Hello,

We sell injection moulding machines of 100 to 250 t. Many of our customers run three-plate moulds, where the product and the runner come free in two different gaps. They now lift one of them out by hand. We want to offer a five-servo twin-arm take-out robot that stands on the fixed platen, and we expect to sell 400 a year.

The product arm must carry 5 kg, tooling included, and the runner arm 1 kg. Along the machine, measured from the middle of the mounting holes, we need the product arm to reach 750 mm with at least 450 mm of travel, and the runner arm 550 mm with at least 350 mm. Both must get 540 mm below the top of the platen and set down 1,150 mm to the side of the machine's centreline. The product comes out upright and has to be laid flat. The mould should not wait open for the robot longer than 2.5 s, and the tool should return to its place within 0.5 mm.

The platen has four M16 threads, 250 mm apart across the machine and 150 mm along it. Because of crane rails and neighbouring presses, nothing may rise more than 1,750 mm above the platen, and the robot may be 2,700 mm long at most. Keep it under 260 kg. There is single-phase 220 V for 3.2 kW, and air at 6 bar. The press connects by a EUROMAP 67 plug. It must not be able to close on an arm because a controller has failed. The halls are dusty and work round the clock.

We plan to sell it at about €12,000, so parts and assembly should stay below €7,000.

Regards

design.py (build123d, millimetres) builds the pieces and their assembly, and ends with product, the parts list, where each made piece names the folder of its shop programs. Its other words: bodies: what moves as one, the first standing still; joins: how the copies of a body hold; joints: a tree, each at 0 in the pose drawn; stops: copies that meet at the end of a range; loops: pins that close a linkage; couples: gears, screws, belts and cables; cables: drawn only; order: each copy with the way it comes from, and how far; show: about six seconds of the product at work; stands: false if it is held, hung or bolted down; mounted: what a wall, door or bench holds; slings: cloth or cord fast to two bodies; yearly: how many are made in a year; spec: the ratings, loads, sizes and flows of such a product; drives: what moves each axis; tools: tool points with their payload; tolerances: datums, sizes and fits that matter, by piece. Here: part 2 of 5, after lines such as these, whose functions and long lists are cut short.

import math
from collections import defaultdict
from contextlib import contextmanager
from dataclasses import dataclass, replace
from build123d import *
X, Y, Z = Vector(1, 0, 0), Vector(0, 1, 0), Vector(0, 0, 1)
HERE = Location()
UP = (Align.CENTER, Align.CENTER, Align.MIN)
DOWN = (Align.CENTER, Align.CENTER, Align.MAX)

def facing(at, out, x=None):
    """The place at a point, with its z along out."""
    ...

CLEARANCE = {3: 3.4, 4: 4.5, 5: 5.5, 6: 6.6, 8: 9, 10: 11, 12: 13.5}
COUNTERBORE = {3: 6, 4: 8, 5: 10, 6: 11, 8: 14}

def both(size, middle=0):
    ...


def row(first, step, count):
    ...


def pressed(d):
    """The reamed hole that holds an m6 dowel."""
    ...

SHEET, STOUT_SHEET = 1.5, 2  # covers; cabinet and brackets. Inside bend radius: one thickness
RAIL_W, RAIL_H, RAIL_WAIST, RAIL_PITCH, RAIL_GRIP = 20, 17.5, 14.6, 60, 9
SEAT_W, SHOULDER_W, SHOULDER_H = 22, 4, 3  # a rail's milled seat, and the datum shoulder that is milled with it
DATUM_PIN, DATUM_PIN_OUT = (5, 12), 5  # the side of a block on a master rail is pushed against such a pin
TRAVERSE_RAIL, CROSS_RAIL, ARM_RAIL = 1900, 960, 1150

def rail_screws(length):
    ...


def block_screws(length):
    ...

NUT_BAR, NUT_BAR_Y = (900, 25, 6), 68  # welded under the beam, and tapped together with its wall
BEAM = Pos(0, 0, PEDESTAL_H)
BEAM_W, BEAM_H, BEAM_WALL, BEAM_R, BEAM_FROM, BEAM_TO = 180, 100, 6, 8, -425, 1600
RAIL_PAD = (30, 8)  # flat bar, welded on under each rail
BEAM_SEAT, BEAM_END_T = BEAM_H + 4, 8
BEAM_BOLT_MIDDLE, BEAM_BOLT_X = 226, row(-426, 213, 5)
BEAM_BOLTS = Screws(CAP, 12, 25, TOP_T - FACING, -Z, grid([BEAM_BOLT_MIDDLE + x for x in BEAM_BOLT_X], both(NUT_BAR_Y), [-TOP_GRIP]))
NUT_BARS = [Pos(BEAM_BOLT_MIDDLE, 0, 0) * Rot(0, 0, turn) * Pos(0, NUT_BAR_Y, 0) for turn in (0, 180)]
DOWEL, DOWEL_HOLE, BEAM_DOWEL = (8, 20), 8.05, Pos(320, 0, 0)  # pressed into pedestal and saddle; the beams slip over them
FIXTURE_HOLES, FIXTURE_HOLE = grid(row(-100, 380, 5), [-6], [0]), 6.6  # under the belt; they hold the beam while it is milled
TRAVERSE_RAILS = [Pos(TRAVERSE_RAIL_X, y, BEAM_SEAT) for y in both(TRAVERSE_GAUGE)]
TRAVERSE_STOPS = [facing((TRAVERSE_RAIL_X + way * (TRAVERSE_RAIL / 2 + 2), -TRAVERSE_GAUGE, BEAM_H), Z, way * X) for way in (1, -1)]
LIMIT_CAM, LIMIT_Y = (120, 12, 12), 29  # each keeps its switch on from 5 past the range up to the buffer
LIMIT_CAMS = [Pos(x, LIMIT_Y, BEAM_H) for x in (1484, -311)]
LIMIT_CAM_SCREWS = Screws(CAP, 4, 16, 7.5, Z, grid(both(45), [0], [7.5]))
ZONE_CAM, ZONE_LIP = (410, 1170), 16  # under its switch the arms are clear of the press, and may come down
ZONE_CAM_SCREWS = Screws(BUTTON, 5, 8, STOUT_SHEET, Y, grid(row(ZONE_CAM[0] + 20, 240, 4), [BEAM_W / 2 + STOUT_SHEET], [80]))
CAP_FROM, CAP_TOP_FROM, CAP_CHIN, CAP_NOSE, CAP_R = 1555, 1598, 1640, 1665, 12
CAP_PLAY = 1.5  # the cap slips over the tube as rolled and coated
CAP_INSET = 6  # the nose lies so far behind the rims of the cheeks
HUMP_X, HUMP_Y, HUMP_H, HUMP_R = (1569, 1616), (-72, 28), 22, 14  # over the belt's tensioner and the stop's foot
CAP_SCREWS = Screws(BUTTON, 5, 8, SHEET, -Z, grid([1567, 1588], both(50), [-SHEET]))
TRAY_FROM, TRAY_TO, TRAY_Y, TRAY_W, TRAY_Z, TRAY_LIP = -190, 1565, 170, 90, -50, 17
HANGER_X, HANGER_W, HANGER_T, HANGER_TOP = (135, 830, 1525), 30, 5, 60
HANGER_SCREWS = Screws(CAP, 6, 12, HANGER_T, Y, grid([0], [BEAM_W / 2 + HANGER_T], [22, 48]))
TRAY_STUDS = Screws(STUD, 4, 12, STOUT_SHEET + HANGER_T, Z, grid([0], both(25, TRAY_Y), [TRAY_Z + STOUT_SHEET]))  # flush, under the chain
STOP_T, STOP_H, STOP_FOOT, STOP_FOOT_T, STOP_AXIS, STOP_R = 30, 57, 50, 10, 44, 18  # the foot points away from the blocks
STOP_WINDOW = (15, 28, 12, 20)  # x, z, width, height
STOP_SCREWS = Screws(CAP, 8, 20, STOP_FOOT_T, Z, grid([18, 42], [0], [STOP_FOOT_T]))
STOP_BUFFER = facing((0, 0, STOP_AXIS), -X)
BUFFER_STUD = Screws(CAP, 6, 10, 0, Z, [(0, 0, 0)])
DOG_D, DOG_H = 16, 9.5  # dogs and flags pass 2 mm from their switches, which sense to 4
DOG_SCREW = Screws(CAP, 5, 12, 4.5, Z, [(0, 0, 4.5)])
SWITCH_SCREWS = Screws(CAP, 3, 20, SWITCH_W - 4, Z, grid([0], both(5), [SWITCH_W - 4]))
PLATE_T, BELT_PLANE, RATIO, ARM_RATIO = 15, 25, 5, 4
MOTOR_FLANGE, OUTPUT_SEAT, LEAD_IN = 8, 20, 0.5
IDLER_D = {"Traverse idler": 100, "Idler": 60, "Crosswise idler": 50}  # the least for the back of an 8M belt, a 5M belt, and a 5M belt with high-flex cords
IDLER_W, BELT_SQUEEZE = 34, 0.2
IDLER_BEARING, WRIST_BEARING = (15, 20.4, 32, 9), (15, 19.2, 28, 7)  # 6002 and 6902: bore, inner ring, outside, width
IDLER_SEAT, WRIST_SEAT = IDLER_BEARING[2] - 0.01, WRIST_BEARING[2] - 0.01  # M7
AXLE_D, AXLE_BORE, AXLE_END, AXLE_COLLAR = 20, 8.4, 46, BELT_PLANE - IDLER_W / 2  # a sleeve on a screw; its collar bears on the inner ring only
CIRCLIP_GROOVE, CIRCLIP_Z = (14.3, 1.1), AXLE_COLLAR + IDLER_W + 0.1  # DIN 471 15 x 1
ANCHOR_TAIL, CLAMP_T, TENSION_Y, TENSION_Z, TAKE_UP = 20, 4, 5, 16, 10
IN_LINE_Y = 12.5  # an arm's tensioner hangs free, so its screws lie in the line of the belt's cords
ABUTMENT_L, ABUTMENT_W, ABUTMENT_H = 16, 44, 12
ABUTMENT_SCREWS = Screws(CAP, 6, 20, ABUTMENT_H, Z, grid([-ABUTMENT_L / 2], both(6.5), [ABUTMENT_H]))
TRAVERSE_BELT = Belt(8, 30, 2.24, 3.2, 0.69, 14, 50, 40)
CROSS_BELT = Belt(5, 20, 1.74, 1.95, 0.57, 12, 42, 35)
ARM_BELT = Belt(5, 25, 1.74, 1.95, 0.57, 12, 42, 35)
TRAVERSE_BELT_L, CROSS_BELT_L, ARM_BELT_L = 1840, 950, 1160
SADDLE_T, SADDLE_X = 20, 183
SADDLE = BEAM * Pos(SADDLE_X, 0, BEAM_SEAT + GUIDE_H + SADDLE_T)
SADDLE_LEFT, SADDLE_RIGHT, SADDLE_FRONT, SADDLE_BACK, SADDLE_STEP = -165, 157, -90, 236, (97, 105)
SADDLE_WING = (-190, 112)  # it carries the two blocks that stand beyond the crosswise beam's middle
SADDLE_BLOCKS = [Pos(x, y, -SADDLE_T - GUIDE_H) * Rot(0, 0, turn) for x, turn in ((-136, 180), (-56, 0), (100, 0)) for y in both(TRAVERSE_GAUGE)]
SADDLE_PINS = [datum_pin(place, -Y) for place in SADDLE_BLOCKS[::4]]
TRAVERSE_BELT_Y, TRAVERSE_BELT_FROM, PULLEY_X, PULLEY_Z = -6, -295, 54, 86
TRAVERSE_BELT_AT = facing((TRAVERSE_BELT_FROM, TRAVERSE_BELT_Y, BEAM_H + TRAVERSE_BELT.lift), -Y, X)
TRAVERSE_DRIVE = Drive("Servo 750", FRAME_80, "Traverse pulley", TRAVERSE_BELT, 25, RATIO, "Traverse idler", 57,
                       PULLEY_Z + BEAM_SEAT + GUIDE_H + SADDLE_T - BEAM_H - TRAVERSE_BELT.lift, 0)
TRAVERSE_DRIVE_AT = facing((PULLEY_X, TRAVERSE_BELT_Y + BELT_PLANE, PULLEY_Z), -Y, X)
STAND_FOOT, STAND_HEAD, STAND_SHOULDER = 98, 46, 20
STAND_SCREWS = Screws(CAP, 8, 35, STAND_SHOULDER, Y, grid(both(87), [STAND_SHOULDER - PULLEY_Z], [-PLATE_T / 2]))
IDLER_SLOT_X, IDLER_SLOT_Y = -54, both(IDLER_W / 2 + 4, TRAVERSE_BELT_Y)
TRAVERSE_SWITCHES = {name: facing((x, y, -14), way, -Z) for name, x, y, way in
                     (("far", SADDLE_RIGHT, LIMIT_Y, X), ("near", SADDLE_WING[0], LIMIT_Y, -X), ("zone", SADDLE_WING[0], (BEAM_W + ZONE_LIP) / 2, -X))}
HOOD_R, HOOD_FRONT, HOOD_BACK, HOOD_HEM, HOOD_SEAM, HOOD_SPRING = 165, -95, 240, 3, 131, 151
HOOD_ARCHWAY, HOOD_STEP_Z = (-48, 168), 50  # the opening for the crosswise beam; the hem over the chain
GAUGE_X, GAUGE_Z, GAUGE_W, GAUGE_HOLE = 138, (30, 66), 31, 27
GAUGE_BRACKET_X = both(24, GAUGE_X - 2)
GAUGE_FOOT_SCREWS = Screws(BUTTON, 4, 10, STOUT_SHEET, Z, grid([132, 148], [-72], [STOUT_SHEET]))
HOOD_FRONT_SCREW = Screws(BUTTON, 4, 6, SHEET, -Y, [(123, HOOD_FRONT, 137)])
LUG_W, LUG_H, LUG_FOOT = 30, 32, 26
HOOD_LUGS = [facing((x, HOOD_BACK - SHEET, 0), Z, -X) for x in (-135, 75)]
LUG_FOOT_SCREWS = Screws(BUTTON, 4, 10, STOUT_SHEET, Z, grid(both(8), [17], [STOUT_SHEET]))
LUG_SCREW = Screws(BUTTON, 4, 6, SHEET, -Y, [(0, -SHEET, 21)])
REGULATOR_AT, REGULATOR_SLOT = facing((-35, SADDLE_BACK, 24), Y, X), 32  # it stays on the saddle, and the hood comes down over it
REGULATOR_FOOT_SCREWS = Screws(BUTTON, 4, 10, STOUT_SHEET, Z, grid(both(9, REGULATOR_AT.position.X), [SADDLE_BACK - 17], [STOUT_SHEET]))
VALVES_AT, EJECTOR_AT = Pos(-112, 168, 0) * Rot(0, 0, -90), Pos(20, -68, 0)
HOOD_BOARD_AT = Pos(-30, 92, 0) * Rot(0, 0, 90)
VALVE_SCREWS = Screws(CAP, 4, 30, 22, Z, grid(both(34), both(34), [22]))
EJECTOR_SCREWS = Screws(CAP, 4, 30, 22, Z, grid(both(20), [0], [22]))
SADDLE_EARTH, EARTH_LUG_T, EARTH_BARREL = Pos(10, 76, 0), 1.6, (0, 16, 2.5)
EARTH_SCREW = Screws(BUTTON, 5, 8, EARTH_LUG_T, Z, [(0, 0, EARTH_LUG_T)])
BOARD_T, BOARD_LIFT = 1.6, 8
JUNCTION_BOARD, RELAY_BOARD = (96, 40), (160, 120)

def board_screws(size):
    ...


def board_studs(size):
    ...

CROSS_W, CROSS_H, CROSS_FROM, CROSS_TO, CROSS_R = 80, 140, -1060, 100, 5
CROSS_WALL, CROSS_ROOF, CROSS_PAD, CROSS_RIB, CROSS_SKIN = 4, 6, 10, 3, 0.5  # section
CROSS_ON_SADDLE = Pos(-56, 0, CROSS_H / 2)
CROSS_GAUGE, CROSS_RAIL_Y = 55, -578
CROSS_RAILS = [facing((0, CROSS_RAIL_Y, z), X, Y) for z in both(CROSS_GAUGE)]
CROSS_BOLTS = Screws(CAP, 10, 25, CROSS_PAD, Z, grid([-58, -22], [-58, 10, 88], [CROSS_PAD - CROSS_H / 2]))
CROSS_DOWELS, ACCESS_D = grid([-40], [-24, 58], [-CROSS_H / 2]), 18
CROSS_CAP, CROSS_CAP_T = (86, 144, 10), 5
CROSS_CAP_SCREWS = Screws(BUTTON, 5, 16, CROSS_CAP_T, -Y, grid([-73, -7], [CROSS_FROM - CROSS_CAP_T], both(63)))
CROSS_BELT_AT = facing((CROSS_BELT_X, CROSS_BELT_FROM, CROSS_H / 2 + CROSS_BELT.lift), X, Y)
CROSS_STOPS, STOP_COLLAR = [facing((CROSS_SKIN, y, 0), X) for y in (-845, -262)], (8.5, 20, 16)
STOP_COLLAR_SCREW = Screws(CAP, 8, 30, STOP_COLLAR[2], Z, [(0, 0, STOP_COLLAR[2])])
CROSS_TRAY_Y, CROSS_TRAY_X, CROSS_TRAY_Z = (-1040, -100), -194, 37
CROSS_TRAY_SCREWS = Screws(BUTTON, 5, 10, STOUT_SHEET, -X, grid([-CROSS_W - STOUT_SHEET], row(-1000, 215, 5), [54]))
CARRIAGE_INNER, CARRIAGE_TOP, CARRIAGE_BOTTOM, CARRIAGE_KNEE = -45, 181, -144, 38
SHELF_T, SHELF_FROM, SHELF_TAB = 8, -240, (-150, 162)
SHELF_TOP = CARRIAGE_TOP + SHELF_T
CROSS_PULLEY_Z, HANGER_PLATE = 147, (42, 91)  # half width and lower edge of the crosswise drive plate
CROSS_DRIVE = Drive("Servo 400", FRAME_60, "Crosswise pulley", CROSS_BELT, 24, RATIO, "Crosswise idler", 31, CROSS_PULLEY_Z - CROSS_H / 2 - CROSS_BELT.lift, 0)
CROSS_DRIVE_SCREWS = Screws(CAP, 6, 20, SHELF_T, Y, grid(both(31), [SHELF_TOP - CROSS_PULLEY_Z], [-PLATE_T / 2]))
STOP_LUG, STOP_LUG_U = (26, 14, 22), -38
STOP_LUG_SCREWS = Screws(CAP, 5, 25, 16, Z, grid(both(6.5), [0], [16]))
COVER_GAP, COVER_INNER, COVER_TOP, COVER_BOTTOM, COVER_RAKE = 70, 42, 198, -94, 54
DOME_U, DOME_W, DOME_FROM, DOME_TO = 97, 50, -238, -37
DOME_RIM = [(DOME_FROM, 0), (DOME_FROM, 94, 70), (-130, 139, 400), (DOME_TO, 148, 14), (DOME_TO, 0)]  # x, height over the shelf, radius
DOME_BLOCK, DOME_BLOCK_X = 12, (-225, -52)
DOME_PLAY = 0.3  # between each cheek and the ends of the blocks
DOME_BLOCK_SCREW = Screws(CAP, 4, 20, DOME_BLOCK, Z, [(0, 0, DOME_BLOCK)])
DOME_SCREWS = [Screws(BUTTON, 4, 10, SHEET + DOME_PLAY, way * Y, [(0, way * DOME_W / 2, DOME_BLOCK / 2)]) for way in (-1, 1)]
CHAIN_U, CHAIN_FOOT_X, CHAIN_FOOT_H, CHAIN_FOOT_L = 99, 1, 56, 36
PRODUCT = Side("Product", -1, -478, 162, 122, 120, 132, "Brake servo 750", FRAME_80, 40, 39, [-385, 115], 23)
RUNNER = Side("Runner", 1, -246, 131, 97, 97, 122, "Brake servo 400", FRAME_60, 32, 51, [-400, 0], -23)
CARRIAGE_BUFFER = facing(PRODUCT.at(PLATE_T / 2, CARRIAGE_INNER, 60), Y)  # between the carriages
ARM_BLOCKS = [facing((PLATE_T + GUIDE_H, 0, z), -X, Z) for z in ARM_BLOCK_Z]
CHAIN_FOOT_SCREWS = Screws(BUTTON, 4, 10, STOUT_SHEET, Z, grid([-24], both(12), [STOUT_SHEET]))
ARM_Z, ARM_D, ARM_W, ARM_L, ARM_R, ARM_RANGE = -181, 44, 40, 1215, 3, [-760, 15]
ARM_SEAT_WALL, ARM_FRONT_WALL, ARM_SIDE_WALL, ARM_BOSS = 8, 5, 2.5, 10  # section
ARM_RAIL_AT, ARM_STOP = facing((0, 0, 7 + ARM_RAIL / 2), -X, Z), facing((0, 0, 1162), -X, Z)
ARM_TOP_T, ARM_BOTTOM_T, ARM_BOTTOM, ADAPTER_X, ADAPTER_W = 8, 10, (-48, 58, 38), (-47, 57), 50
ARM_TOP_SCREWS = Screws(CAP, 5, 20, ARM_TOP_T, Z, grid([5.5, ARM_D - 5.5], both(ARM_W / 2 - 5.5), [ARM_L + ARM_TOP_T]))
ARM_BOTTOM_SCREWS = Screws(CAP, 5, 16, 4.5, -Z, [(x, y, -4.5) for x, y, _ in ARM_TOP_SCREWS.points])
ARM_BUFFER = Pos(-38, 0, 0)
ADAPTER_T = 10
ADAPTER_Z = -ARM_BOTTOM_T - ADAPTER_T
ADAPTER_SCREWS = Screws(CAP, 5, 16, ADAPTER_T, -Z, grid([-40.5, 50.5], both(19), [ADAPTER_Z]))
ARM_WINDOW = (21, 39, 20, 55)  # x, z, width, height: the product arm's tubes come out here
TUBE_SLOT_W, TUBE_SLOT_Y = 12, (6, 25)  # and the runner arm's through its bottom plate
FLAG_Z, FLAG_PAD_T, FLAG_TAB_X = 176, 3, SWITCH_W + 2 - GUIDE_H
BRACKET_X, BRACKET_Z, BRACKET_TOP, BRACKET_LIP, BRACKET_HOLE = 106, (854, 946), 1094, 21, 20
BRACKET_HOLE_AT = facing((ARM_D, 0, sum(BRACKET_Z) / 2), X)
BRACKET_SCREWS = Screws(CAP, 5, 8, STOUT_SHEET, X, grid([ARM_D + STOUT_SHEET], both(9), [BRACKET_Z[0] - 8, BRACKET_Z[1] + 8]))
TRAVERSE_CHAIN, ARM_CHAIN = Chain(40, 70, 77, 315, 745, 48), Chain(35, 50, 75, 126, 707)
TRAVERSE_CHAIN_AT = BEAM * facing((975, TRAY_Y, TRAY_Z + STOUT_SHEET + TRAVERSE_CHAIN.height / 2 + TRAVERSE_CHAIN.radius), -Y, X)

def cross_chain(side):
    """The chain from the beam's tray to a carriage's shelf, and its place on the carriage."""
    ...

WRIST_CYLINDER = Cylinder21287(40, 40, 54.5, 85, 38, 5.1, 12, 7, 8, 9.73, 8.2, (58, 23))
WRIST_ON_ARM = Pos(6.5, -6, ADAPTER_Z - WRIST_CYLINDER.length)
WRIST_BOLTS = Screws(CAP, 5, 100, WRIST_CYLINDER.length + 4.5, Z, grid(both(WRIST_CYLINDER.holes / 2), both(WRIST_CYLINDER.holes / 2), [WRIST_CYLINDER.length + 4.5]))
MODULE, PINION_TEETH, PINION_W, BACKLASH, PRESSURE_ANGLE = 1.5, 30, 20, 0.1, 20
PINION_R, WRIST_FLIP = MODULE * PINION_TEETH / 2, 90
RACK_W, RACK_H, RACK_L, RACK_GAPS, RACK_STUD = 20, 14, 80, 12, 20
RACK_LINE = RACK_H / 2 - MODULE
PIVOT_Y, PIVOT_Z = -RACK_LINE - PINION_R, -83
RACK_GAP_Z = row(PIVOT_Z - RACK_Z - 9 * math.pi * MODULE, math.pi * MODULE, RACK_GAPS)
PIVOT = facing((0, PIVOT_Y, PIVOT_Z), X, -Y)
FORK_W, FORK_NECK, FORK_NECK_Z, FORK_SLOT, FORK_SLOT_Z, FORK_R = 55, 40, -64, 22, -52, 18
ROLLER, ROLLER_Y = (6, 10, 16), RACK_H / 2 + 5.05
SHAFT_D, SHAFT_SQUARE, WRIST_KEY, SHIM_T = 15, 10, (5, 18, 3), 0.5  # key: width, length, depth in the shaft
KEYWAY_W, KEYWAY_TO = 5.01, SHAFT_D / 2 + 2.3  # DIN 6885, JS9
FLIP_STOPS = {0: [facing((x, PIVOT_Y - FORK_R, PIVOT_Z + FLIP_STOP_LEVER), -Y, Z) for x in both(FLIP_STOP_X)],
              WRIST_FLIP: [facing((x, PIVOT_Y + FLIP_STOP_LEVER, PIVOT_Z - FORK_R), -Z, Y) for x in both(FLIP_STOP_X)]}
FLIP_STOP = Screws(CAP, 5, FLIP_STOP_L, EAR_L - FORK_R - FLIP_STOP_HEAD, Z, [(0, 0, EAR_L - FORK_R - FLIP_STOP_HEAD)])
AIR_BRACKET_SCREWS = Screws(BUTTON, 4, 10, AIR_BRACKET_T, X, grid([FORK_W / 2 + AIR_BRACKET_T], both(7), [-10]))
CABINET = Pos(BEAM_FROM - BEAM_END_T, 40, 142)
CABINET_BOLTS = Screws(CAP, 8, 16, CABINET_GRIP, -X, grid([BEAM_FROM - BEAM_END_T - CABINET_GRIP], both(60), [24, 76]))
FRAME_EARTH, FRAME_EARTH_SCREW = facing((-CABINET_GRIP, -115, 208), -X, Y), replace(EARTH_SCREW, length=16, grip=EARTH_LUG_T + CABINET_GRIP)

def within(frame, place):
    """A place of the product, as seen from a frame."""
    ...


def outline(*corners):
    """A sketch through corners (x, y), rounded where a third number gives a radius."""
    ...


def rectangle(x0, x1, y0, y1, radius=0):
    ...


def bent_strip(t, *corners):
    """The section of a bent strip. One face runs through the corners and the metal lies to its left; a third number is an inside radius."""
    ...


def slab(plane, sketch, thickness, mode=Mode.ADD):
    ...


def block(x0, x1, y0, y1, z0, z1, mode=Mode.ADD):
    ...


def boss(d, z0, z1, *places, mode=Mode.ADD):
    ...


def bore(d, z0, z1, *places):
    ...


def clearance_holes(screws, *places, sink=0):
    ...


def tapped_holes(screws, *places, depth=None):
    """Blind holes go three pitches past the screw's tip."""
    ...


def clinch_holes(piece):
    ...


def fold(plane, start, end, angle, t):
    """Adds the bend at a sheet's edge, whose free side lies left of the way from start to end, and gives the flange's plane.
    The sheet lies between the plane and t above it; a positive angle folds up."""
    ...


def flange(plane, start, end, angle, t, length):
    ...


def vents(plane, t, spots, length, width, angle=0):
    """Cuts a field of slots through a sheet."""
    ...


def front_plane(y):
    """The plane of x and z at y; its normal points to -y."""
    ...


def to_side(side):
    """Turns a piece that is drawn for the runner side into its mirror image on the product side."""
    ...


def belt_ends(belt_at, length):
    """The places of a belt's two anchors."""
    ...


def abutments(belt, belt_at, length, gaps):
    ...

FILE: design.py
TRAVERSE_GAPS, CROSS_GAPS = (0, TAKE_UP), (TAKE_UP, 0)


def make_traverse_beam():
    with BuildPart() as beam:
        with BuildSketch(Plane.YZ.offset(BEAM_FROM)):
            with Locations((0, BEAM_H / 2)):
                RectangleRounded(BEAM_W, BEAM_H, BEAM_R)
                RectangleRounded(BEAM_W - 2 * BEAM_WALL, BEAM_H - 2 * BEAM_WALL, BEAM_R - BEAM_WALL, mode=Mode.SUBTRACT)
        extrude(amount=BEAM_TO - BEAM_FROM)
        tapped_holes(rail_screws(TRAVERSE_RAIL), *TRAVERSE_RAILS)
        tapped_holes(STOP_SCREWS, *TRAVERSE_STOPS)
        tapped_holes(ABUTMENT_SCREWS, *abutments(TRAVERSE_BELT, TRAVERSE_BELT_AT, TRAVERSE_BELT_L, TRAVERSE_GAPS))
        tapped_holes(LIMIT_CAM_SCREWS, *LIMIT_CAMS)
        tapped_holes(ZONE_CAM_SCREWS)
        tapped_holes(HANGER_SCREWS, *[Pos(x, 0, 0) for x in HANGER_X])
        tapped_holes(CAP_SCREWS)
        bore(FIXTURE_HOLE, 0, BEAM_H, *map(Pos, FIXTURE_HOLES))
        tapped_holes(BEAM_BOLTS)
        bore(DOWEL_HOLE, 0, BEAM_WALL, *[bar * BEAM_DOWEL for bar in NUT_BARS])
    return beam.part


def make_rail_pad():
    datum = RAIL_W / 2
    with BuildPart() as pad:
        block(*both(TRAVERSE_RAIL / 2), *both(RAIL_PAD[0] / 2), BEAM_H - BEAM_SEAT, SHOULDER_H)
        block(*both(TRAVERSE_RAIL / 2), -RAIL_PAD[0], datum, 0, SHOULDER_H, Mode.SUBTRACT)
        tapped_holes(rail_screws(TRAVERSE_RAIL))
    return pad.part


def make_beam_end_plate():
    with BuildPart() as plate:
        slab(Plane.YZ, rectangle(*both(BEAM_W / 2), 0, BEAM_H, BEAM_R), -BEAM_END_T)
        tapped_holes(CABINET_BOLTS, Pos(-BEAM_FROM, 0, 0))
        tapped_holes(FRAME_EARTH_SCREW, within(BEAM * Pos(BEAM_FROM, 0, 0), CABINET * FRAME_EARTH))
    return plate.part


def make_nut_bar():
    with BuildPart() as bar:
        Box(*NUT_BAR, align=DOWN)
        bore(BEAM_BOLTS.d, -NUT_BAR[2], 0, *[Pos(x, 0, 0) for x in BEAM_BOLT_X])
        bore(DOWEL_HOLE, -NUT_BAR[2], 0, BEAM_DOWEL)
    return bar.part


def cap_corners(inset=0):
    """The outside of the end cap's slanted nose."""
    return (CAP_CHIN - inset, -SHEET), (CAP_NOSE - inset, BEAM_H + CAP_PLAY + SHEET)


def make_cap_wrapper():
    chin, nose = cap_corners(CAP_INSET)
    with BuildPart() as wrapper:
        slab(front_plane(BEAM_W / 2 + CAP_PLAY), bent_strip(SHEET, (CAP_FROM, chin[1]), (*chin, CAP_R), (*nose, CAP_R), (CAP_TOP_FROM, nose[1])), BEAM_W + 2 * CAP_PLAY)
        clearance_holes(CAP_SCREWS)
    return wrapper.part


def make_cap_cheek():
    chin, nose = cap_corners()
    with BuildPart() as cheek:
        slab(Plane.XY, outline((CAP_FROM, chin[1]), (*chin, CAP_R + SHEET), (*nose, CAP_R + SHEET), (CAP_FROM, nose[1])), SHEET)
    return cheek.part


def hump_corners(radius):
    (start, end), low = HUMP_X, cap_corners()[1][1]
    return (end, low), (end, BEAM_H + HUMP_H, radius), (start, BEAM_H + HUMP_H)


def make_hump_wrapper():
    with BuildPart() as wrapper:
        slab(front_plane(HUMP_Y[1] - SHEET), bent_strip(SHEET, *hump_corners(HUMP_R)), HUMP_Y[1] - HUMP_Y[0] - 2 * SHEET)
    return wrapper.part


def make_hump_cheek():
    corners = hump_corners(HUMP_R + SHEET)
    with BuildPart() as cheek:
        slab(Plane.XY, outline(*corners, (HUMP_X[0], corners[0][1])), SHEET)
    return cheek.part


def make_traverse_tray():
    near, far = both(TRAY_W / 2, TRAY_Y)
    with BuildPart() as tray:
        slab(Plane.YZ.offset(TRAY_FROM), bent_strip(STOUT_SHEET, (near, TRAY_Z + TRAY_LIP), (near, TRAY_Z), (far, TRAY_Z), (far, TRAY_Z + TRAY_LIP)), TRAY_TO - TRAY_FROM)
        bore(TRAY_STUDS.d, -STOUT_SHEET, 0, *[seat for x in HANGER_X for seat in TRAY_STUDS.seats(Pos(x, 0, 0))])
        clinch_holes("Traverse tray")
    return tray.part


def make_tray_hanger():
    low = TRAY_Z - HANGER_T
    with BuildPart() as hanger:
        slab(Plane.YZ.offset(-HANGER_W / 2), bent_strip(HANGER_T, (BEAM_W / 2, HANGER_TOP), (BEAM_W / 2, low, 5), (TRAY_Y + TRAY_W / 2 - 5, low)), HANGER_W)
        clearance_holes(HANGER_SCREWS)
        clearance_holes(TRAY_STUDS)
    return hanger.part


# ---------------------------------------------------------------- stops, belt anchors and idlers


def make_stop_block():
    x, z, width, height = STOP_WINDOW
    with BuildPart() as stop:
        slab(front_plane(RAIL_W / 2), outline((0, 0), (STOP_FOOT, 0), (STOP_FOOT, STOP_FOOT_T), (STOP_T, STOP_FOOT_T, 4.5), (STOP_T, STOP_H, STOP_R), (0, STOP_H)), RAIL_W)
        vents(front_plane(RAIL_W / 2), RAIL_W, [(x, z)], height, width, 90)
        clearance_holes(STOP_SCREWS)
        bore(COUNTERBORE[STOP_SCREWS.d], 0, STOP_H, STOP_SCREWS.seats()[0])
        tapped_holes(BUFFER_STUD, STOP_BUFFER)
    return stop.part


def make_stop_lug():
    with BuildPart() as lug:
        Box(*STOP_LUG, align=UP)
        clearance_holes(STOP_LUG_SCREWS, sink=STOP_LUG[2])
    return lug.part


def make_switch_dog():
    with BuildPart() as dog:
        boss(DOG_D, 0, DOG_H)
        chamfer(dog.edges().filter_by(GeomType.CIRCLE).sort_by(Axis.Z)[-1], 0.5)
        clearance_holes(DOG_SCREW, sink=DOG_H)
    return dog.part


def make_limit_cam():
    with BuildPart() as cam:
        Box(*LIMIT_CAM, align=UP)
        clearance_holes(LIMIT_CAM_SCREWS, sink=LIMIT_CAM[2])
    return cam.part


def make_zone_cam():
    wall, top = BEAM_W / 2, BEAM_H + LIMIT_CAM[2]
    with BuildPart() as cam:
        slab(Plane.YZ.offset(ZONE_CAM[0]), bent_strip(STOUT_SHEET, (wall + ZONE_LIP, top), (wall, top), (wall, 70)), ZONE_CAM[1] - ZONE_CAM[0])
        clearance_holes(ZONE_CAM_SCREWS)
    return cam.part


def groove_size(belt):
    return round(0.7 * belt.pitch, 1), round(belt.tooth + 0.2, 1)


def belt_anchor(belt, screw_y=TENSION_Y):
    width, depth = groove_size(belt)
    with BuildPart() as anchor:
        block(-ANCHOR_TAIL, belt.clamped, -belt.lift, -belt.web, *both(belt.anchor_w / 2))
        block(-ANCHOR_TAIL, 0, -belt.lift, screw_y + 5.5 - belt.lift, *both(belt.anchor_w / 2))
        for x in row(belt.pitch / 2, belt.pitch, belt.clamped // belt.pitch):
            slab(Plane.XZ.offset(belt.web), rectangle(*both(width / 2, x), *both(belt.width / 2 + 1.2), 1.6), depth, Mode.SUBTRACT)
        tapped_holes(belt.clamp_screws, depth=belt.anchor_t)
        tapped_holes(belt.tension_screws(14, 0, screw_y))
    return anchor.part


def belt_clamp(belt):
    with BuildPart() as plate:
        slab(front_plane(-BELT_SQUEEZE), rectangle(0, belt.clamped, *both(belt.anchor_w / 2), 2), -CLAMP_T)
        clearance_holes(belt.clamp_screws)
    return plate.part


def make_traverse_belt_anchor():
    return belt_anchor(TRAVERSE_BELT)


def make_crosswise_belt_anchor():
    return belt_anchor(CROSS_BELT)


def make_arm_belt_anchor():
    return belt_anchor(ARM_BELT)


def make_arm_belt_tensioner():
    return belt_anchor(ARM_BELT, IN_LINE_Y)


def make_belt_clamp_8m():
    return belt_clamp(TRAVERSE_BELT)


def make_belt_clamp_5m():
    return belt_clamp(ARM_BELT)


def make_abutment():
    with BuildPart() as abutment:
        block(-ABUTMENT_L, 0, *both(ABUTMENT_W / 2), 0, ABUTMENT_H)
        clearance_holes(ABUTMENT_SCREWS)
        bore(CLEARANCE[5], 0, ABUTMENT_L, *[facing((0, y, TENSION_Y), -X) for y in both(TENSION_Z)])
    return abutment.part


def idler_roller(piece):
    _, _, outside, width = IDLER_BEARING
    with BuildPart() as idler:
        boss(IDLER_D[piece], 0, IDLER_W)
        bore(outside - 4, 0, IDLER_W)
        bore(IDLER_SEAT, 0, width)
        bore(IDLER_SEAT, IDLER_W - width, IDLER_W)
        for end in (0, -1):
            chamfer(idler.edges().filter_by(GeomType.CIRCLE).group_by(Axis.Z)[end], 0.5)
    return idler.part


def make_traverse_idler():
    return idler_roller("Traverse idler")


def make_idler():
    return idler_roller("Idler")


def make_crosswise_idler():
    return idler_roller("Crosswise idler")


def make_idler_axle():
    with BuildPart() as axle:
        boss(AXLE_D, 0, AXLE_COLLAR)
        boss(IDLER_BEARING[0], AXLE_COLLAR, CIRCLIP_Z)
        boss(CIRCLIP_GROOVE[0], CIRCLIP_Z, CIRCLIP_Z + CIRCLIP_GROOVE[1])
        boss(IDLER_BEARING[0], CIRCLIP_Z + CIRCLIP_GROOVE[1], AXLE_END)
        chamfer(axle.edges().filter_by(GeomType.CIRCLE).sort_by(Axis.Z)[-1], LEAD_IN)
        bore(AXLE_BORE, 0, AXLE_END)
    return axle.part


def drive_holes(drive, place=HERE):
    """The seat of a reducer and the threads of two idler axles."""
    bore(drive.frame.pilot, -PLATE_T, 0, place)
    clearance_holes(drive.frame.reducer_screws, place)
    tapped_holes(drive.axles, place, depth=PLATE_T)


# ---------------------------------------------------------------- saddle and hood


def pin_holes(places):
    bore(pressed(DATUM_PIN[0]), DATUM_PIN_OUT - DATUM_PIN[1] - 1, 0, *places)


def make_saddle():
    (step_x, step_y), (wing_x, wing_y), (front, back) = SADDLE_STEP, SADDLE_WING, IDLER_SLOT_Y
    with BuildPart() as saddle:
        slab(Plane.XY, outline((wing_x, SADDLE_FRONT, 6), (SADDLE_RIGHT, SADDLE_FRONT, 6), (SADDLE_RIGHT, front, 2), (IDLER_SLOT_X, front, 7), (IDLER_SLOT_X, back, 7), (SADDLE_RIGHT, back, 2),
                               (SADDLE_RIGHT, step_y, 6), (step_x, step_y, 12), (step_x, SADDLE_BACK, 6), (SADDLE_LEFT, SADDLE_BACK, 6), (SADDLE_LEFT, wing_y, 12), (wing_x, wing_y, 3)), -SADDLE_T)
        clearance_holes(block_screws(16), *SADDLE_BLOCKS, sink=SADDLE_T)
        pin_holes(SADDLE_PINS)
        tapped_holes(CROSS_BOLTS, CROSS_ON_SADDLE, depth=SADDLE_T)
        bore(pressed(DOWEL[0]), -SADDLE_T, 0, *[CROSS_ON_SADDLE * Pos(point) for point in CROSS_DOWELS])
        tapped_holes(STAND_SCREWS, TRAVERSE_DRIVE_AT, depth=SADDLE_T)
        tapped_holes(SWITCH_SCREWS, *TRAVERSE_SWITCHES.values())
        tapped_holes(GAUGE_FOOT_SCREWS)
        tapped_holes(LUG_FOOT_SCREWS, *HOOD_LUGS)
        tapped_holes(REGULATOR_FOOT_SCREWS)
        tapped_holes(VALVE_SCREWS, VALVES_AT)
        tapped_holes(EJECTOR_SCREWS, EJECTOR_AT)
        tapped_holes(EARTH_SCREW, SADDLE_EARTH)
        tapped_holes(board_studs(JUNCTION_BOARD), HOOD_BOARD_AT)
        tapped_holes(TRAVERSE_CHAIN.end_screws[1], within(SADDLE, TRAVERSE_CHAIN_AT))
    return saddle.part


def make_traverse_drive_plate():
    foot, shoulder = -PULLEY_Z, STAND_SHOULDER - PULLEY_Z
    half = [(STAND_FOOT, foot), (STAND_FOOT, shoulder), (STAND_FOOT - 24, shoulder, 7), (STAND_HEAD, STAND_HEAD, 10)]
    with BuildPart() as plate:
        slab(Plane.XY, outline(*half, *[(-x, *rest) for x, *rest in half[::-1]]), -PLATE_T)
        drive_holes(TRAVERSE_DRIVE)
        clearance_holes(STAND_SCREWS)
    return plate.part


def make_hood_arch():
    with BuildPart() as arch:
        with BuildSketch(front_plane(HOOD_BACK)):
            with Locations((0, HOOD_SPRING)):
                Circle(HOOD_R)
                Circle(HOOD_R - SHEET, mode=Mode.SUBTRACT)
                Rectangle(2 * HOOD_R, HOOD_R, align=(Align.CENTER, Align.MAX), mode=Mode.SUBTRACT)
            with Locations(*[(x, HOOD_SPRING) for x in both(HOOD_R - SHEET / 2)]):
                Rectangle(SHEET, HOOD_SPRING - HOOD_SEAM, align=(Align.CENTER, Align.MAX))
        extrude(amount=HOOD_BACK - HOOD_FRONT)
    return arch.part


def hood_end(y):
    """An end wall of the hood, from y to one thickness before it."""
    inside = HOOD_R - SHEET
    with BuildSketch() as wall:
        with Locations((0, HOOD_SPRING)):
            Circle(inside)
            Rectangle(2 * inside, inside, align=(Align.CENTER, Align.MAX), mode=Mode.SUBTRACT)
            Rectangle(2 * inside, HOOD_SPRING - HOOD_HEM, align=(Align.CENTER, Align.MAX))
    slab(front_plane(y), wall.sketch, SHEET)


def make_hood_front():
    plane = front_plane(HOOD_FRONT + SHEET)
    with BuildPart() as front:
        hood_end(HOOD_FRONT + SHEET)
        slab(plane, rectangle(-HOOD_R - 10, HOOD_ARCHWAY[0], -10, HOOD_ARCHWAY[1], 6), SHEET, Mode.SUBTRACT)
        slab(plane, rectangle(*both(GAUGE_W / 2 + 2, GAUGE_X), -10, GAUGE_Z[1] + GAUGE_W / 2 + 3, 6), SHEET, Mode.SUBTRACT)
        clearance_holes(HOOD_FRONT_SCREW)
    return front.part


def make_hood_back():
    with BuildPart() as back:
        hood_end(HOOD_BACK)
        slab(front_plane(HOOD_BACK), rectangle(SADDLE_STEP[0] + 3, HOOD_R + 10, -10, HOOD_STEP_Z + 4, 6), SHEET, Mode.SUBTRACT)
        clearance_holes(LUG_SCREW, *HOOD_LUGS)
        vents(front_plane(HOOD_BACK), SHEET, [(REGULATOR_AT.position.X, 0)], 2 * REGULATOR_AT.position.Z + REGULATOR_SLOT, REGULATOR_SLOT, 90)
    return back.part


def hood_skirt(*hem):
    with BuildPart() as skirt:
        slab(Plane.YZ, outline((HOOD_FRONT, HOOD_HEM), *hem, (HOOD_BACK, HOOD_SEAM), (HOOD_FRONT, HOOD_SEAM)), SHEET)
        spots = [(y + 15 * (k % 2), z) for k, z in enumerate(row(91, 11, 3)) for y in row(HOOD_FRONT + 25, 30, 10)]
        vents(Plane.YZ, SHEET, spots, 15, 6, 20)
    return skirt.part


def make_right_skirt():
    return hood_skirt((SADDLE_STEP[1], HOOD_HEM, 10), (SADDLE_STEP[1] + 24, HOOD_STEP_Z - 2, 10), (HOOD_BACK, HOOD_STEP_Z + 4))


def make_left_skirt():
    start, end = both(12, SADDLE_WING[1] - 4)  # a notch for the leads of two switches
    return hood_skirt((start, HOOD_HEM), (start, 12, 3), (end, 12, 3), (end, HOOD_HEM), (HOOD_BACK, HOOD_HEM))


def gauge_places():
    return [facing((GAUGE_X, HOOD_FRONT + SHEET, z), -Y, X) for z in GAUGE_Z]


def make_gauge_bracket():
    wall = HOOD_FRONT + SHEET
    with BuildPart() as bracket:
        slab(Plane.YZ.offset(GAUGE_BRACKET_X[0]), bent_strip(STOUT_SHEET, (wall, 148), (wall, 0), (-62, 0)), GAUGE_BRACKET_X[1] - GAUGE_BRACKET_X[0])
        for place in gauge_places():
            slab(Plane(place), rectangle(*both(GAUGE_HOLE / 2), *both(GAUGE_HOLE / 2), 1), -STOUT_SHEET, Mode.SUBTRACT)
        clearance_holes(GAUGE_FOOT_SCREWS)
        clinch_holes("Gauge bracket")
    return bracket.part


def make_hood_lug():
    with BuildPart() as lug:
        slab(Plane.YZ.offset(-LUG_W / 2), bent_strip(STOUT_SHEET, (0, LUG_H), (0, 0), (LUG_FOOT, 0)), LUG_W)
        clearance_holes(LUG_FOOT_SCREWS)
        clinch_holes("Hood lug")
    return lug.part


def make_regulator_bracket():
    x, _, z = REGULATOR_AT.position
    with BuildPart() as bracket:
        slab(Plane.YZ.offset(x - 18), bent_strip(STOUT_SHEET, (SADDLE_BACK - LUG_FOOT, 0), (SADDLE_BACK, 0), (SADDLE_BACK, z + 18)), 36)
        bore(20.3, -STOUT_SHEET, 0, REGULATOR_AT)
        clearance_holes(REGULATOR_FOOT_SCREWS)
    return bracket.part


def circuit_board(size):
    with BuildPart() as board:
        with BuildSketch():
            RectangleRounded(*size, 2)
            with Locations(*[point[:2] for point in board_screws(size).points]):
                Circle(1.6, mode=Mode.SUBTRACT)
        extrude(amount=BOARD_T)
    return board.part


def make_hood_board():
    return circuit_board(JUNCTION_BOARD)


def make_carriage_board():
    return circuit_board(JUNCTION_BOARD)


def make_relay_board():
    return circuit_board(RELAY_BOARD)


# ---------------------------------------------------------------- crosswise beam


def cross_section():
    """The extrusion: two chambers, thick behind the rails and the stops and at the floor, with a rib beside each rail and solid corners for the cap's screws."""
    back, top, pad, datum = CROSS_WALL - CROSS_W, CROSS_H / 2, CROSS_GAUGE - 14, CROSS_GAUGE - RAIL_W / 2
    with BuildSketch() as section:
        add(rectangle(-CROSS_W, CROSS_SKIN, -top, top, CROSS_R))
        for way, wall in ((1, CROSS_ROOF), (-1, CROSS_PAD)):
            corners = [(back, CROSS_RIB / 2), (-19, CROSS_RIB / 2), (-15, 6), (-CROSS_WALL - 1, 6), (-CROSS_WALL - 1, pad - 5), (-CROSS_PAD, pad), (-CROSS_PAD, top - 15), (-13, top - 12), (-13, top - wall),
                       (-CROSS_W + 13, top - wall), (-CROSS_W + 13, top - 12), (-CROSS_W + 9, top - 14), (-CROSS_W + 9, top - 21), (back, top - 26)]
            add(outline(*[(x, way * z) for x, z in corners]), mode=Mode.SUBTRACT)
            add(rectangle(0, SHOULDER_H, *sorted((way * (datum - SHOULDER_W), way * (datum + CROSS_SKIN)))))
    return section.sketch


def make_crosswise_beam():
    with BuildPart() as beam:
        slab(front_plane(CROSS_TO), cross_section(), CROSS_TO - CROSS_FROM)
        for z in both(CROSS_GAUGE + (SEAT_W - RAIL_W) / 2):
            block(0, SHOULDER_H, CROSS_FROM, CROSS_TO, *both(SEAT_W / 2, z), Mode.SUBTRACT)
        tapped_holes(rail_screws(CROSS_RAIL), *CROSS_RAILS, depth=14)
        clearance_holes(CROSS_BOLTS)
        bore(ACCESS_D, 1, CROSS_H, *CROSS_BOLTS.seats())
        bore(DOWEL_HOLE, 0, CROSS_PAD, *[Pos(point) for point in CROSS_DOWELS])
        tapped_holes(ABUTMENT_SCREWS, *abutments(CROSS_BELT, CROSS_BELT_AT, CROSS_BELT_L, CROSS_GAPS))
        tapped_holes(CROSS_CAP_SCREWS)
        tapped_holes(CROSS_TRAY_SCREWS)
        tapped_holes(DOG_SCREW, *[Pos(CROSS_SKIN, 0, 0) * side.dog for side in (PRODUCT, RUNNER)])
        tapped_holes(STOP_COLLAR_SCREW, *CROSS_STOPS)
    return beam.part


def make_crosswise_cap():
    width, height, radius = CROSS_CAP
    with BuildPart() as cap:
        slab(Plane.XZ, rectangle(*both(width / 2, -CROSS_W / 2), *both(height / 2), radius), CROSS_CAP_T)
        clearance_holes(CROSS_CAP_SCREWS, Pos(0, -CROSS_FROM, 0))
    return cap.part


def make_crosswise_tray():
    section = bent_strip(STOUT_SHEET, (CROSS_TRAY_X, CROSS_TRAY_Z + 16), (CROSS_TRAY_X, CROSS_TRAY_Z), (-CROSS_W, CROSS_TRAY_Z), (-CROSS_W, CROSS_TRAY_Z + 26))
    with BuildPart() as tray:
        slab(front_plane(CROSS_TRAY_Y[1]), section, CROSS_TRAY_Y[1] - CROSS_TRAY_Y[0])
        clearance_holes(CROSS_TRAY_SCREWS)
        clinch_holes("Crosswise tray")
    return tray.part


# ---------------------------------------------------------------- carriages


def carriage_plate(side):
    corners = [(CARRIAGE_INNER, CARRIAGE_BOTTOM, 4), (40, CARRIAGE_BOTTOM, 8), (40, -82, 10), (100, -82, 8), (100, -22, 20), (side.outer, CARRIAGE_KNEE, 20), (side.outer, CARRIAGE_TOP), (CARRIAGE_INNER, CARRIAGE_TOP)]
    with BuildPart() as plate:
        slab(Plane.YZ, outline(*[(side.way * u, *rest) for u, *rest in corners]), PLATE_T)
        clearance_holes(block_screws(12), *side.cross_blocks, *ARM_BLOCKS, sink=PLATE_T)
        pin_holes(side.pins)
        drive_holes(side.drive, side.drive_at)
        tapped_holes(side.shelf_screws)
        tapped_holes(side.cover_studs, depth=PLATE_T)
        tapped_holes(STOP_LUG_SCREWS, side.stop_lug, depth=PLATE_T)
        tapped_holes(SWITCH_SCREWS, *side.switches)
        if side is PRODUCT:
            tapped_holes(BUFFER_STUD, CARRIAGE_BUFFER, depth=13)
    return plate.part


def make_product_carriage():
    return carriage_plate(PRODUCT)


def make_runner_carriage():
    return carriage_plate(RUNNER)


def shelf_at(side):
    """One shelf serves both carriages: on the product side it lies upside down."""
    return Pos(0, 0, SHELF_TOP - SHELF_T / 2) * Rot(90 - 90 * side.way, 0, 0)


def make_shelf():
    tab_x, tab_u = SHELF_TAB
    chain, chain_at = cross_chain(RUNNER)
    home = shelf_at(RUNNER).inverse()
    with BuildPart() as shelf:
        slab(Plane.XY.offset(-SHELF_T / 2), outline((SHELF_FROM, CARRIAGE_INNER, 6), (PLATE_T, CARRIAGE_INNER, 2), (PLATE_T, RUNNER.outer, 2), (tab_x, RUNNER.outer, 9),
                                                    (tab_x, tab_u, 6), (SHELF_FROM, tab_u, 6)), SHELF_T)
        slab(Plane.XY.offset(-SHELF_T / 2), rectangle(-228, -104, 32, 68, 12), SHELF_T, Mode.SUBTRACT)  # for the motors' cables
        slab(Plane.XY.offset(-SHELF_T / 2), rectangle(-75, -25, -25, 62, 12), SHELF_T, Mode.SUBTRACT)
        clearance_holes(RUNNER.shelf_screws, home)
        clearance_holes(CROSS_DRIVE_SCREWS, home * RUNNER.cross_drive_at)
        tapped_holes(DOME_BLOCK_SCREW, *[home * place for place in RUNNER.dome_blocks])
        tapped_holes(board_studs(JUNCTION_BOARD), home * RUNNER.board)
        tapped_holes(CHAIN_FOOT_SCREWS, home * RUNNER.chain_foot)
        tapped_holes(chain.end_screws[1], home * chain_at, depth=SHELF_T)
    return shelf.part


def make_crosswise_drive_plate():
    half, low = HANGER_PLATE[0], HANGER_PLATE[1] - CROSS_PULLEY_Z
    top = CARRIAGE_TOP - CROSS_PULLEY_Z
    with BuildPart() as plate:
        slab(Plane.XY, outline((-half, low, 8), (half, low, 8), (half, top), (-half, top)), -PLATE_T)
        drive_holes(CROSS_DRIVE)
        tapped_holes(CROSS_DRIVE_SCREWS)
    return plate.part


def carriage_cover(side):
    face, edge, depth = Plane.YZ.offset(PLATE_T + COVER_GAP), side.outer - 3 - 2 * SHEET, COVER_GAP - SHEET - 0.5
    knee, chin = Vector(edge, CARRIAGE_KNEE), Vector(edge - COVER_RAKE, COVER_BOTTOM)
    with BuildPart() as cover:
        slab(face, outline((COVER_INNER, COVER_BOTTOM, 5), tuple(chin)[:2], tuple(knee)[:2], (edge, COVER_TOP), (COVER_INNER, COVER_TOP, 5)), SHEET)
        front = fold(face, (edge, COVER_TOP), (edge, CARRIAGE_KNEE + 0.5), -90, SHEET)
        slab(front, rectangle(0, COVER_TOP - CARRIAGE_KNEE - 0.5, 0, depth), SHEET)
        flange(face, tuple(knee + (chin - knee).normalized() * 0.5)[:2], tuple(chin)[:2], -90, SHEET, depth)
        vents(front, SHEET, [(58 + 12.5 * k, 14 + 3.5 * k + 10 * j) for k in range(5) for j in range(4)], 11, 3.5, -30)
        vents(face, SHEET, [(edge - 16 - 22 * k - 6 * j, 90) for k in range(3) for j in range(3)], 22, 3, 90)
        sight = Vector(COVER_INNER + 20, -70)  # a round knock-out
        for angle in row(45, 90, 4):
            vents(face, SHEET, [tuple(sight + Vector(12, 0).rotate(Axis.Z, angle))[:2]], 13, 2, angle + 90)
        to_side(side)
        clearance_holes(side.cover_screws)
    return cover.part


def make_product_cover():
    return carriage_cover(PRODUCT)


def make_runner_cover():
    return carriage_cover(RUNNER)


def make_dome_rim():
    with BuildPart() as rim:
        slab(front_plane(DOME_W / 2 - SHEET), bent_strip(SHEET, *DOME_RIM[::-1]), DOME_W - 2 * SHEET)
        slab(Plane.YZ.offset(DOME_TO), rectangle(-19, 19, -10, 32, 5), -SHEET, Mode.SUBTRACT)  # for the arm's cables
    return rim.part

def make_dome_cheek():
    with BuildPart() as cheek:
        slab(Plane.XZ, outline(*[(x, z, *[r + SHEET for r in radius]) for x, z, *radius in DOME_RIM]), SHEET)
        slab(Plane.XZ, rectangle(-210, -164, -10, 32, 5), SHEET, Mode.SUBTRACT)  # for the cables
        for z, count, pitch in zip(row(55, 11, 6), (4, 5, 6, 5, 3, 1), (24, 24, 24, 24, 36, 0)):
            vents(Plane.XZ, SHEET, [(x, z) for x in row(-130 - pitch * (count - 1) / 2, pitch, count)], 13, 5.5)
        bore(14, 0, SHEET, facing((-118, 0, 22), -Y))  # sight of the board's lamps
        bore(CLEARANCE[4], 0, SHEET, *[facing((x, 0, DOME_BLOCK / 2), -Y) for x in DOME_BLOCK_X])
    return cheek.part


def make_dome_block():
    with BuildPart() as bar:
        Box(DOME_BLOCK, DOME_W - 2 * (SHEET + DOME_PLAY), DOME_BLOCK, align=UP)
        clearance_holes(DOME_BLOCK_SCREW)
        for screw in DOME_SCREWS:
            tapped_holes(screw)
    return bar.part


def make_chain_foot():
    t, half = STOUT_SHEET, ARM_CHAIN.width / 2 - 1
    with BuildPart() as foot:
        slab(Plane.YZ, rectangle(-half, half, 2 * t, CHAIN_FOOT_H), t)
        flange(Plane.YZ, (half - 2, 2 * t), (2 - half, 2 * t), -90, t, CHAIN_FOOT_L - t)
        high = CHAIN_FOOT_H - 3 * t
        slab(fold(Plane.YZ, (half, CHAIN_FOOT_H), (half, 3 * t), -90, t), outline((0, 0), (high, 0), (high, CHAIN_FOOT_L - t), (high - 10, CHAIN_FOOT_L - t), (0, 9)), t)
        slab(fold(Plane.YZ, (-half, 3 * t), (-half, CHAIN_FOOT_H), -90, t), outline((0, 0), (high, 0), (high, 9), (10, CHAIN_FOOT_L - t), (0, CHAIN_FOOT_L - t)), t)
        clearance_holes(CHAIN_FOOT_SCREWS)
        clinch_holes("Chain foot")
    return foot.part


# ---------------------------------------------------------------- arms


def arm_section():
    near, far, half, datum = ARM_SEAT_WALL, ARM_D - ARM_FRONT_WALL, ARM_W / 2, RAIL_W / 2
    corners = [(near, half - ARM_BOSS), (ARM_BOSS, half - ARM_BOSS + 2), (ARM_BOSS, half - ARM_SIDE_WALL), (ARM_D - ARM_BOSS, half - ARM_SIDE_WALL),
               (ARM_D - ARM_BOSS, half - ARM_BOSS + 3), (ARM_D - ARM_BOSS + 3, half - ARM_BOSS), (far, half - ARM_BOSS - 2)]
    with BuildSketch() as section:
        add(rectangle(0, ARM_D, -half, half, ARM_R))
        add(outline((0, datum - SEAT_W), (0, datum + SHOULDER_W), (-SHOULDER_H, datum + SHOULDER_W), (-SHOULDER_H, datum - CROSS_SKIN),
                    (-CROSS_SKIN, datum - CROSS_SKIN), (-CROSS_SKIN, datum - SEAT_W)))  # stock for the rail's seat and its shoulder
        add(outline(*corners, *[(x, -y) for x, y in corners[::-1]]), mode=Mode.SUBTRACT)
    return section.sketch


def arm_profile(side):
    x, z, width, height = ARM_WINDOW
    with BuildPart() as arm:
        slab(Plane.XY, arm_section(), ARM_L)
        block(-SHOULDER_H, 0, RAIL_W / 2 - SEAT_W, RAIL_W / 2, 0, ARM_L, Mode.SUBTRACT)
        vents(front_plane(-side.way * ARM_W / 2), -side.way * ARM_SIDE_WALL, [(x, z)], height, width, 90)
        bore(BRACKET_HOLE + 2, -ARM_FRONT_WALL - 3, 0, BRACKET_HOLE_AT)
        tapped_holes(rail_screws(ARM_RAIL), ARM_RAIL_AT)
        tapped_holes(STOP_SCREWS, ARM_STOP)
        tapped_holes(ARM_TOP_SCREWS)
        tapped_holes(ARM_BOTTOM_SCREWS)
        tapped_holes(BRACKET_SCREWS, depth=13)
        tapped_holes(side.flag_screws)
    return arm.part


def make_product_arm():
    return arm_profile(PRODUCT)


def make_runner_arm():
    return arm_profile(RUNNER)


TOP_TENSION = ARM_BELT.tension_screws(35, ARM_L + ARM_TOP_T - ARM_BELT_L - 2 * ANCHOR_TAIL, IN_LINE_Y)
BOTTOM_TENSION = ARM_BELT.tension_screws(16, 4.5, TENSION_Y)


def arm_top_at(side):
    return Pos(0, 0, ARM_L + ARM_TOP_T / 2) * Rot(90 - 90 * side.way, 0, 0)


def make_arm_top_plate():
    home, half = arm_top_at(RUNNER).inverse(), ARM_W / 2 + 2
    with BuildPart() as plate:
        slab(Plane.XY.offset(-ARM_TOP_T / 2), outline((-3, -half, 3), (ARM_D + 2, -half, 3), (ARM_D + 2, half, 3), (19, half + 21, 5), (-29, half + 21, 5), (-29, half - 4, 5), (-3, half - 4, 4)), ARM_TOP_T)
        clearance_holes(ARM_TOP_SCREWS, home)
        clearance_holes(TOP_TENSION, home * belt_ends(RUNNER.belt_at, ARM_BELT_L)[1])
    return plate.part


def tube_slot(z, depth, to):
    vents(Plane.XY.offset(z), depth, [(ARM_D / 2, (TUBE_SLOT_Y[0] + to) / 2)], to - TUBE_SLOT_Y[0], TUBE_SLOT_W, 90)


def make_arm_bottom_plate():
    left, right, half = ARM_BOTTOM
    with BuildPart() as plate:
        slab(Plane.XY, rectangle(left, right, -half, half, 8), -ARM_BOTTOM_T)
        clearance_holes(ARM_BOTTOM_SCREWS, sink=ARM_BOTTOM_T)
        clearance_holes(BOTTOM_TENSION, PRODUCT.belt_at, RUNNER.belt_at, sink=ARM_BOTTOM_T)
        tapped_holes(ADAPTER_SCREWS, depth=ARM_BOTTOM_T)
        tapped_holes(BUFFER_STUD, ARM_BUFFER)
        tube_slot(0, -ARM_BOTTOM_T, TUBE_SLOT_Y[1])
    return plate.part


def flag_holes():
    bore(CLEARANCE[4], -5, 5, *[Pos(RUNNER.flag_screws.points[0][0], point[2] - FLAG_Z, 0) for point in RUNNER.flag_screws.points])


def make_flag_pad():
    with BuildPart() as pad:
        slab(Plane.XY, rectangle(0, 30, -25, 25, 6), FLAG_PAD_T)
        flag_holes()
    return pad.part


def make_home_flag():
    with BuildPart() as flag:
        slab(front_plane(21), bent_strip(SHEET, (FLAG_TAB_X, 21), (FLAG_TAB_X, 0), (12, 0)), 42)
        flag_holes()
    return flag.part


def chain_bracket(side):
    t, (low, high) = STOUT_SHEET, BRACKET_Z
    face, root = Plane.YZ.offset(BRACKET_X), 2 * t - ARM_W / 2
    inner, outer = both(ARM_CHAIN.width / 2 - 1, CHAIN_U)
    knee, heel = Vector(outer, high + 9), Vector(30, low)
    with BuildPart() as bracket:
        slab(face, outline((root, low), tuple(heel)[:2], tuple(knee)[:2], (outer, BRACKET_TOP), (inner, BRACKET_TOP), (inner, high + 29), (20, high, 10), (root, high)), t)
        flange(face, (outer, BRACKET_TOP), (outer, knee.Y + 1), -90, t, BRACKET_LIP)
        flange(face, tuple(knee + (heel - knee).normalized())[:2], tuple(heel)[:2], -90, t, BRACKET_LIP)
        flange(face, (inner, high + 35), (inner, BRACKET_TOP), -90, t, BRACKET_LIP)
        vents(face, t, [(8, high - 20)], 26, 4, -35)  # for a cable tie
        web, reach = fold(face, (root, low), (root, high), -90, t), BRACKET_X - ARM_D - 3 * t
        slab(web, rectangle(0, high - low, 0, reach), t)
        slab(fold(web, (0, reach), (high - low, reach), -90, t), rectangle(-16, high - low + 16, 0, ARM_W - 2 * t - 1), t)
        to_side(side)
        clearance_holes(BRACKET_SCREWS)
        bore(BRACKET_HOLE, 0, t, BRACKET_HOLE_AT)
        clinch_holes(f"{side.name} chain bracket")
    return bracket.part


def make_product_chain_bracket():
    return chain_bracket(PRODUCT)


def make_runner_chain_bracket():
    return chain_bracket(RUNNER)


def adapter(screws, place, front=-ADAPTER_W / 2):
    with BuildPart() as plate:
        slab(Plane.XY.offset(ADAPTER_Z), rectangle(*ADAPTER_X, front, ADAPTER_W / 2, 6), ADAPTER_T)
        clearance_holes(ADAPTER_SCREWS)
        clearance_holes(screws, place, sink=ADAPTER_T)
    return plate.part


# ---------------------------------------------------------------- wrist


def make_wrist_adapter():
    return adapter(WRIST_BOLTS, WRIST_ON_ARM, WRIST_ON_ARM.position.Y - FORK_W / 2)


def make_wrist_fork():
    half, front, back, low = FORK_W / 2, PIVOT_Y - FORK_R, ROLLER_Y + 8, PIVOT_Z - FORK_R
    _, _, outside, width = WRIST_BEARING
    with BuildPart() as fork:
        slab(Plane.YZ.offset(-half), outline((-half, 0), (half, 0), (half, -50, 12), (back, -68, 12), (back, low, 10), (front, low, FORK_R), (front, -46, 10), (-half, -24, 20)), FORK_W)
        for way in (-1, 1):
            block(way * FORK_NECK / 2, way * FORK_W, -60, 60, -130, FORK_NECK_Z, Mode.SUBTRACT)
            bore(WRIST_SEAT, way * (FORK_NECK / 2 - width), way * FORK_NECK, PIVOT)
        vents(front_plane(60), 120, [(0, FORK_SLOT_Z + FORK_SLOT / 2 - 60)], 120, FORK_SLOT, 90)
        bore(outside - 4, -FORK_W, FORK_W, PIVOT)
        bore(pressed(ROLLER[0]), -FORK_W, FORK_W, facing((0, ROLLER_Y, PIVOT_Z), X))
        bore(25, FORK_SLOT_Z, 0)  # for the rack
        tapped_holes(WRIST_BOLTS)
        tapped_holes(AIR_BRACKET_SCREWS)
        tapped_holes(FLIP_STOP, *FLIP_STOPS[0], *FLIP_STOPS[WRIST_FLIP])
    return fork.part


def make_rack():
    flank = math.tan(math.radians(PRESSURE_ANGLE))
    mouth, floor = math.pi * MODULE / 4 + MODULE * flank, math.pi * MODULE / 4 - 1.25 * MODULE * flank
    root = RACK_LINE - 1.25 * MODULE
    with BuildPart() as rack:
        Box(RACK_W, RACK_H, RACK_L, align=DOWN)
        for z in RACK_GAP_Z:
            slab(Plane.YZ.offset(-RACK_W / 2), outline((RACK_H / 2, z - mouth), (RACK_H / 2, z + mouth), (root, z + floor), (root, z - floor)), RACK_W, Mode.SUBTRACT)
        bore(WRIST_CYLINDER.rod_thread, -RACK_STUD / 2 - 4, 0)
    return rack.part


def make_pinion():
    angle = math.radians(PRESSURE_ANGLE)
    base, root, tip = PINION_R * math.cos(angle), PINION_R - 1.25 * MODULE, PINION_R + MODULE

    def flank(radius, way):
        roll = math.acos(min(base / radius, 1))
        turn = (math.pi * MODULE / 2 - BACKLASH) / (2 * PINION_R) + math.tan(angle) - angle - math.tan(roll) + roll
        return radius * math.cos(turn), way * radius * math.sin(turn)

    radii = [root - 0.3, *row(base, (tip - base) / 5, 6)]
    tooth = outline(*[flank(r, -1) for r in radii], *[flank(r, 1) for r in radii[::-1]])
    with BuildPart() as pinion:
        with BuildSketch():
            Circle(root)
            with PolarLocations(0, PINION_TEETH):
                add(tooth)
            Circle(SHAFT_D / 2, mode=Mode.SUBTRACT)
        extrude(amount=PINION_W / 2, both=True)
        chamfer([face.inner_wires()[0].edge() for face in pinion.faces().filter_by(Plane.XY)], LEAD_IN)
        block(0, KEYWAY_TO, *both(KEYWAY_W / 2), *both(PINION_W), Mode.SUBTRACT)
    return pinion.part
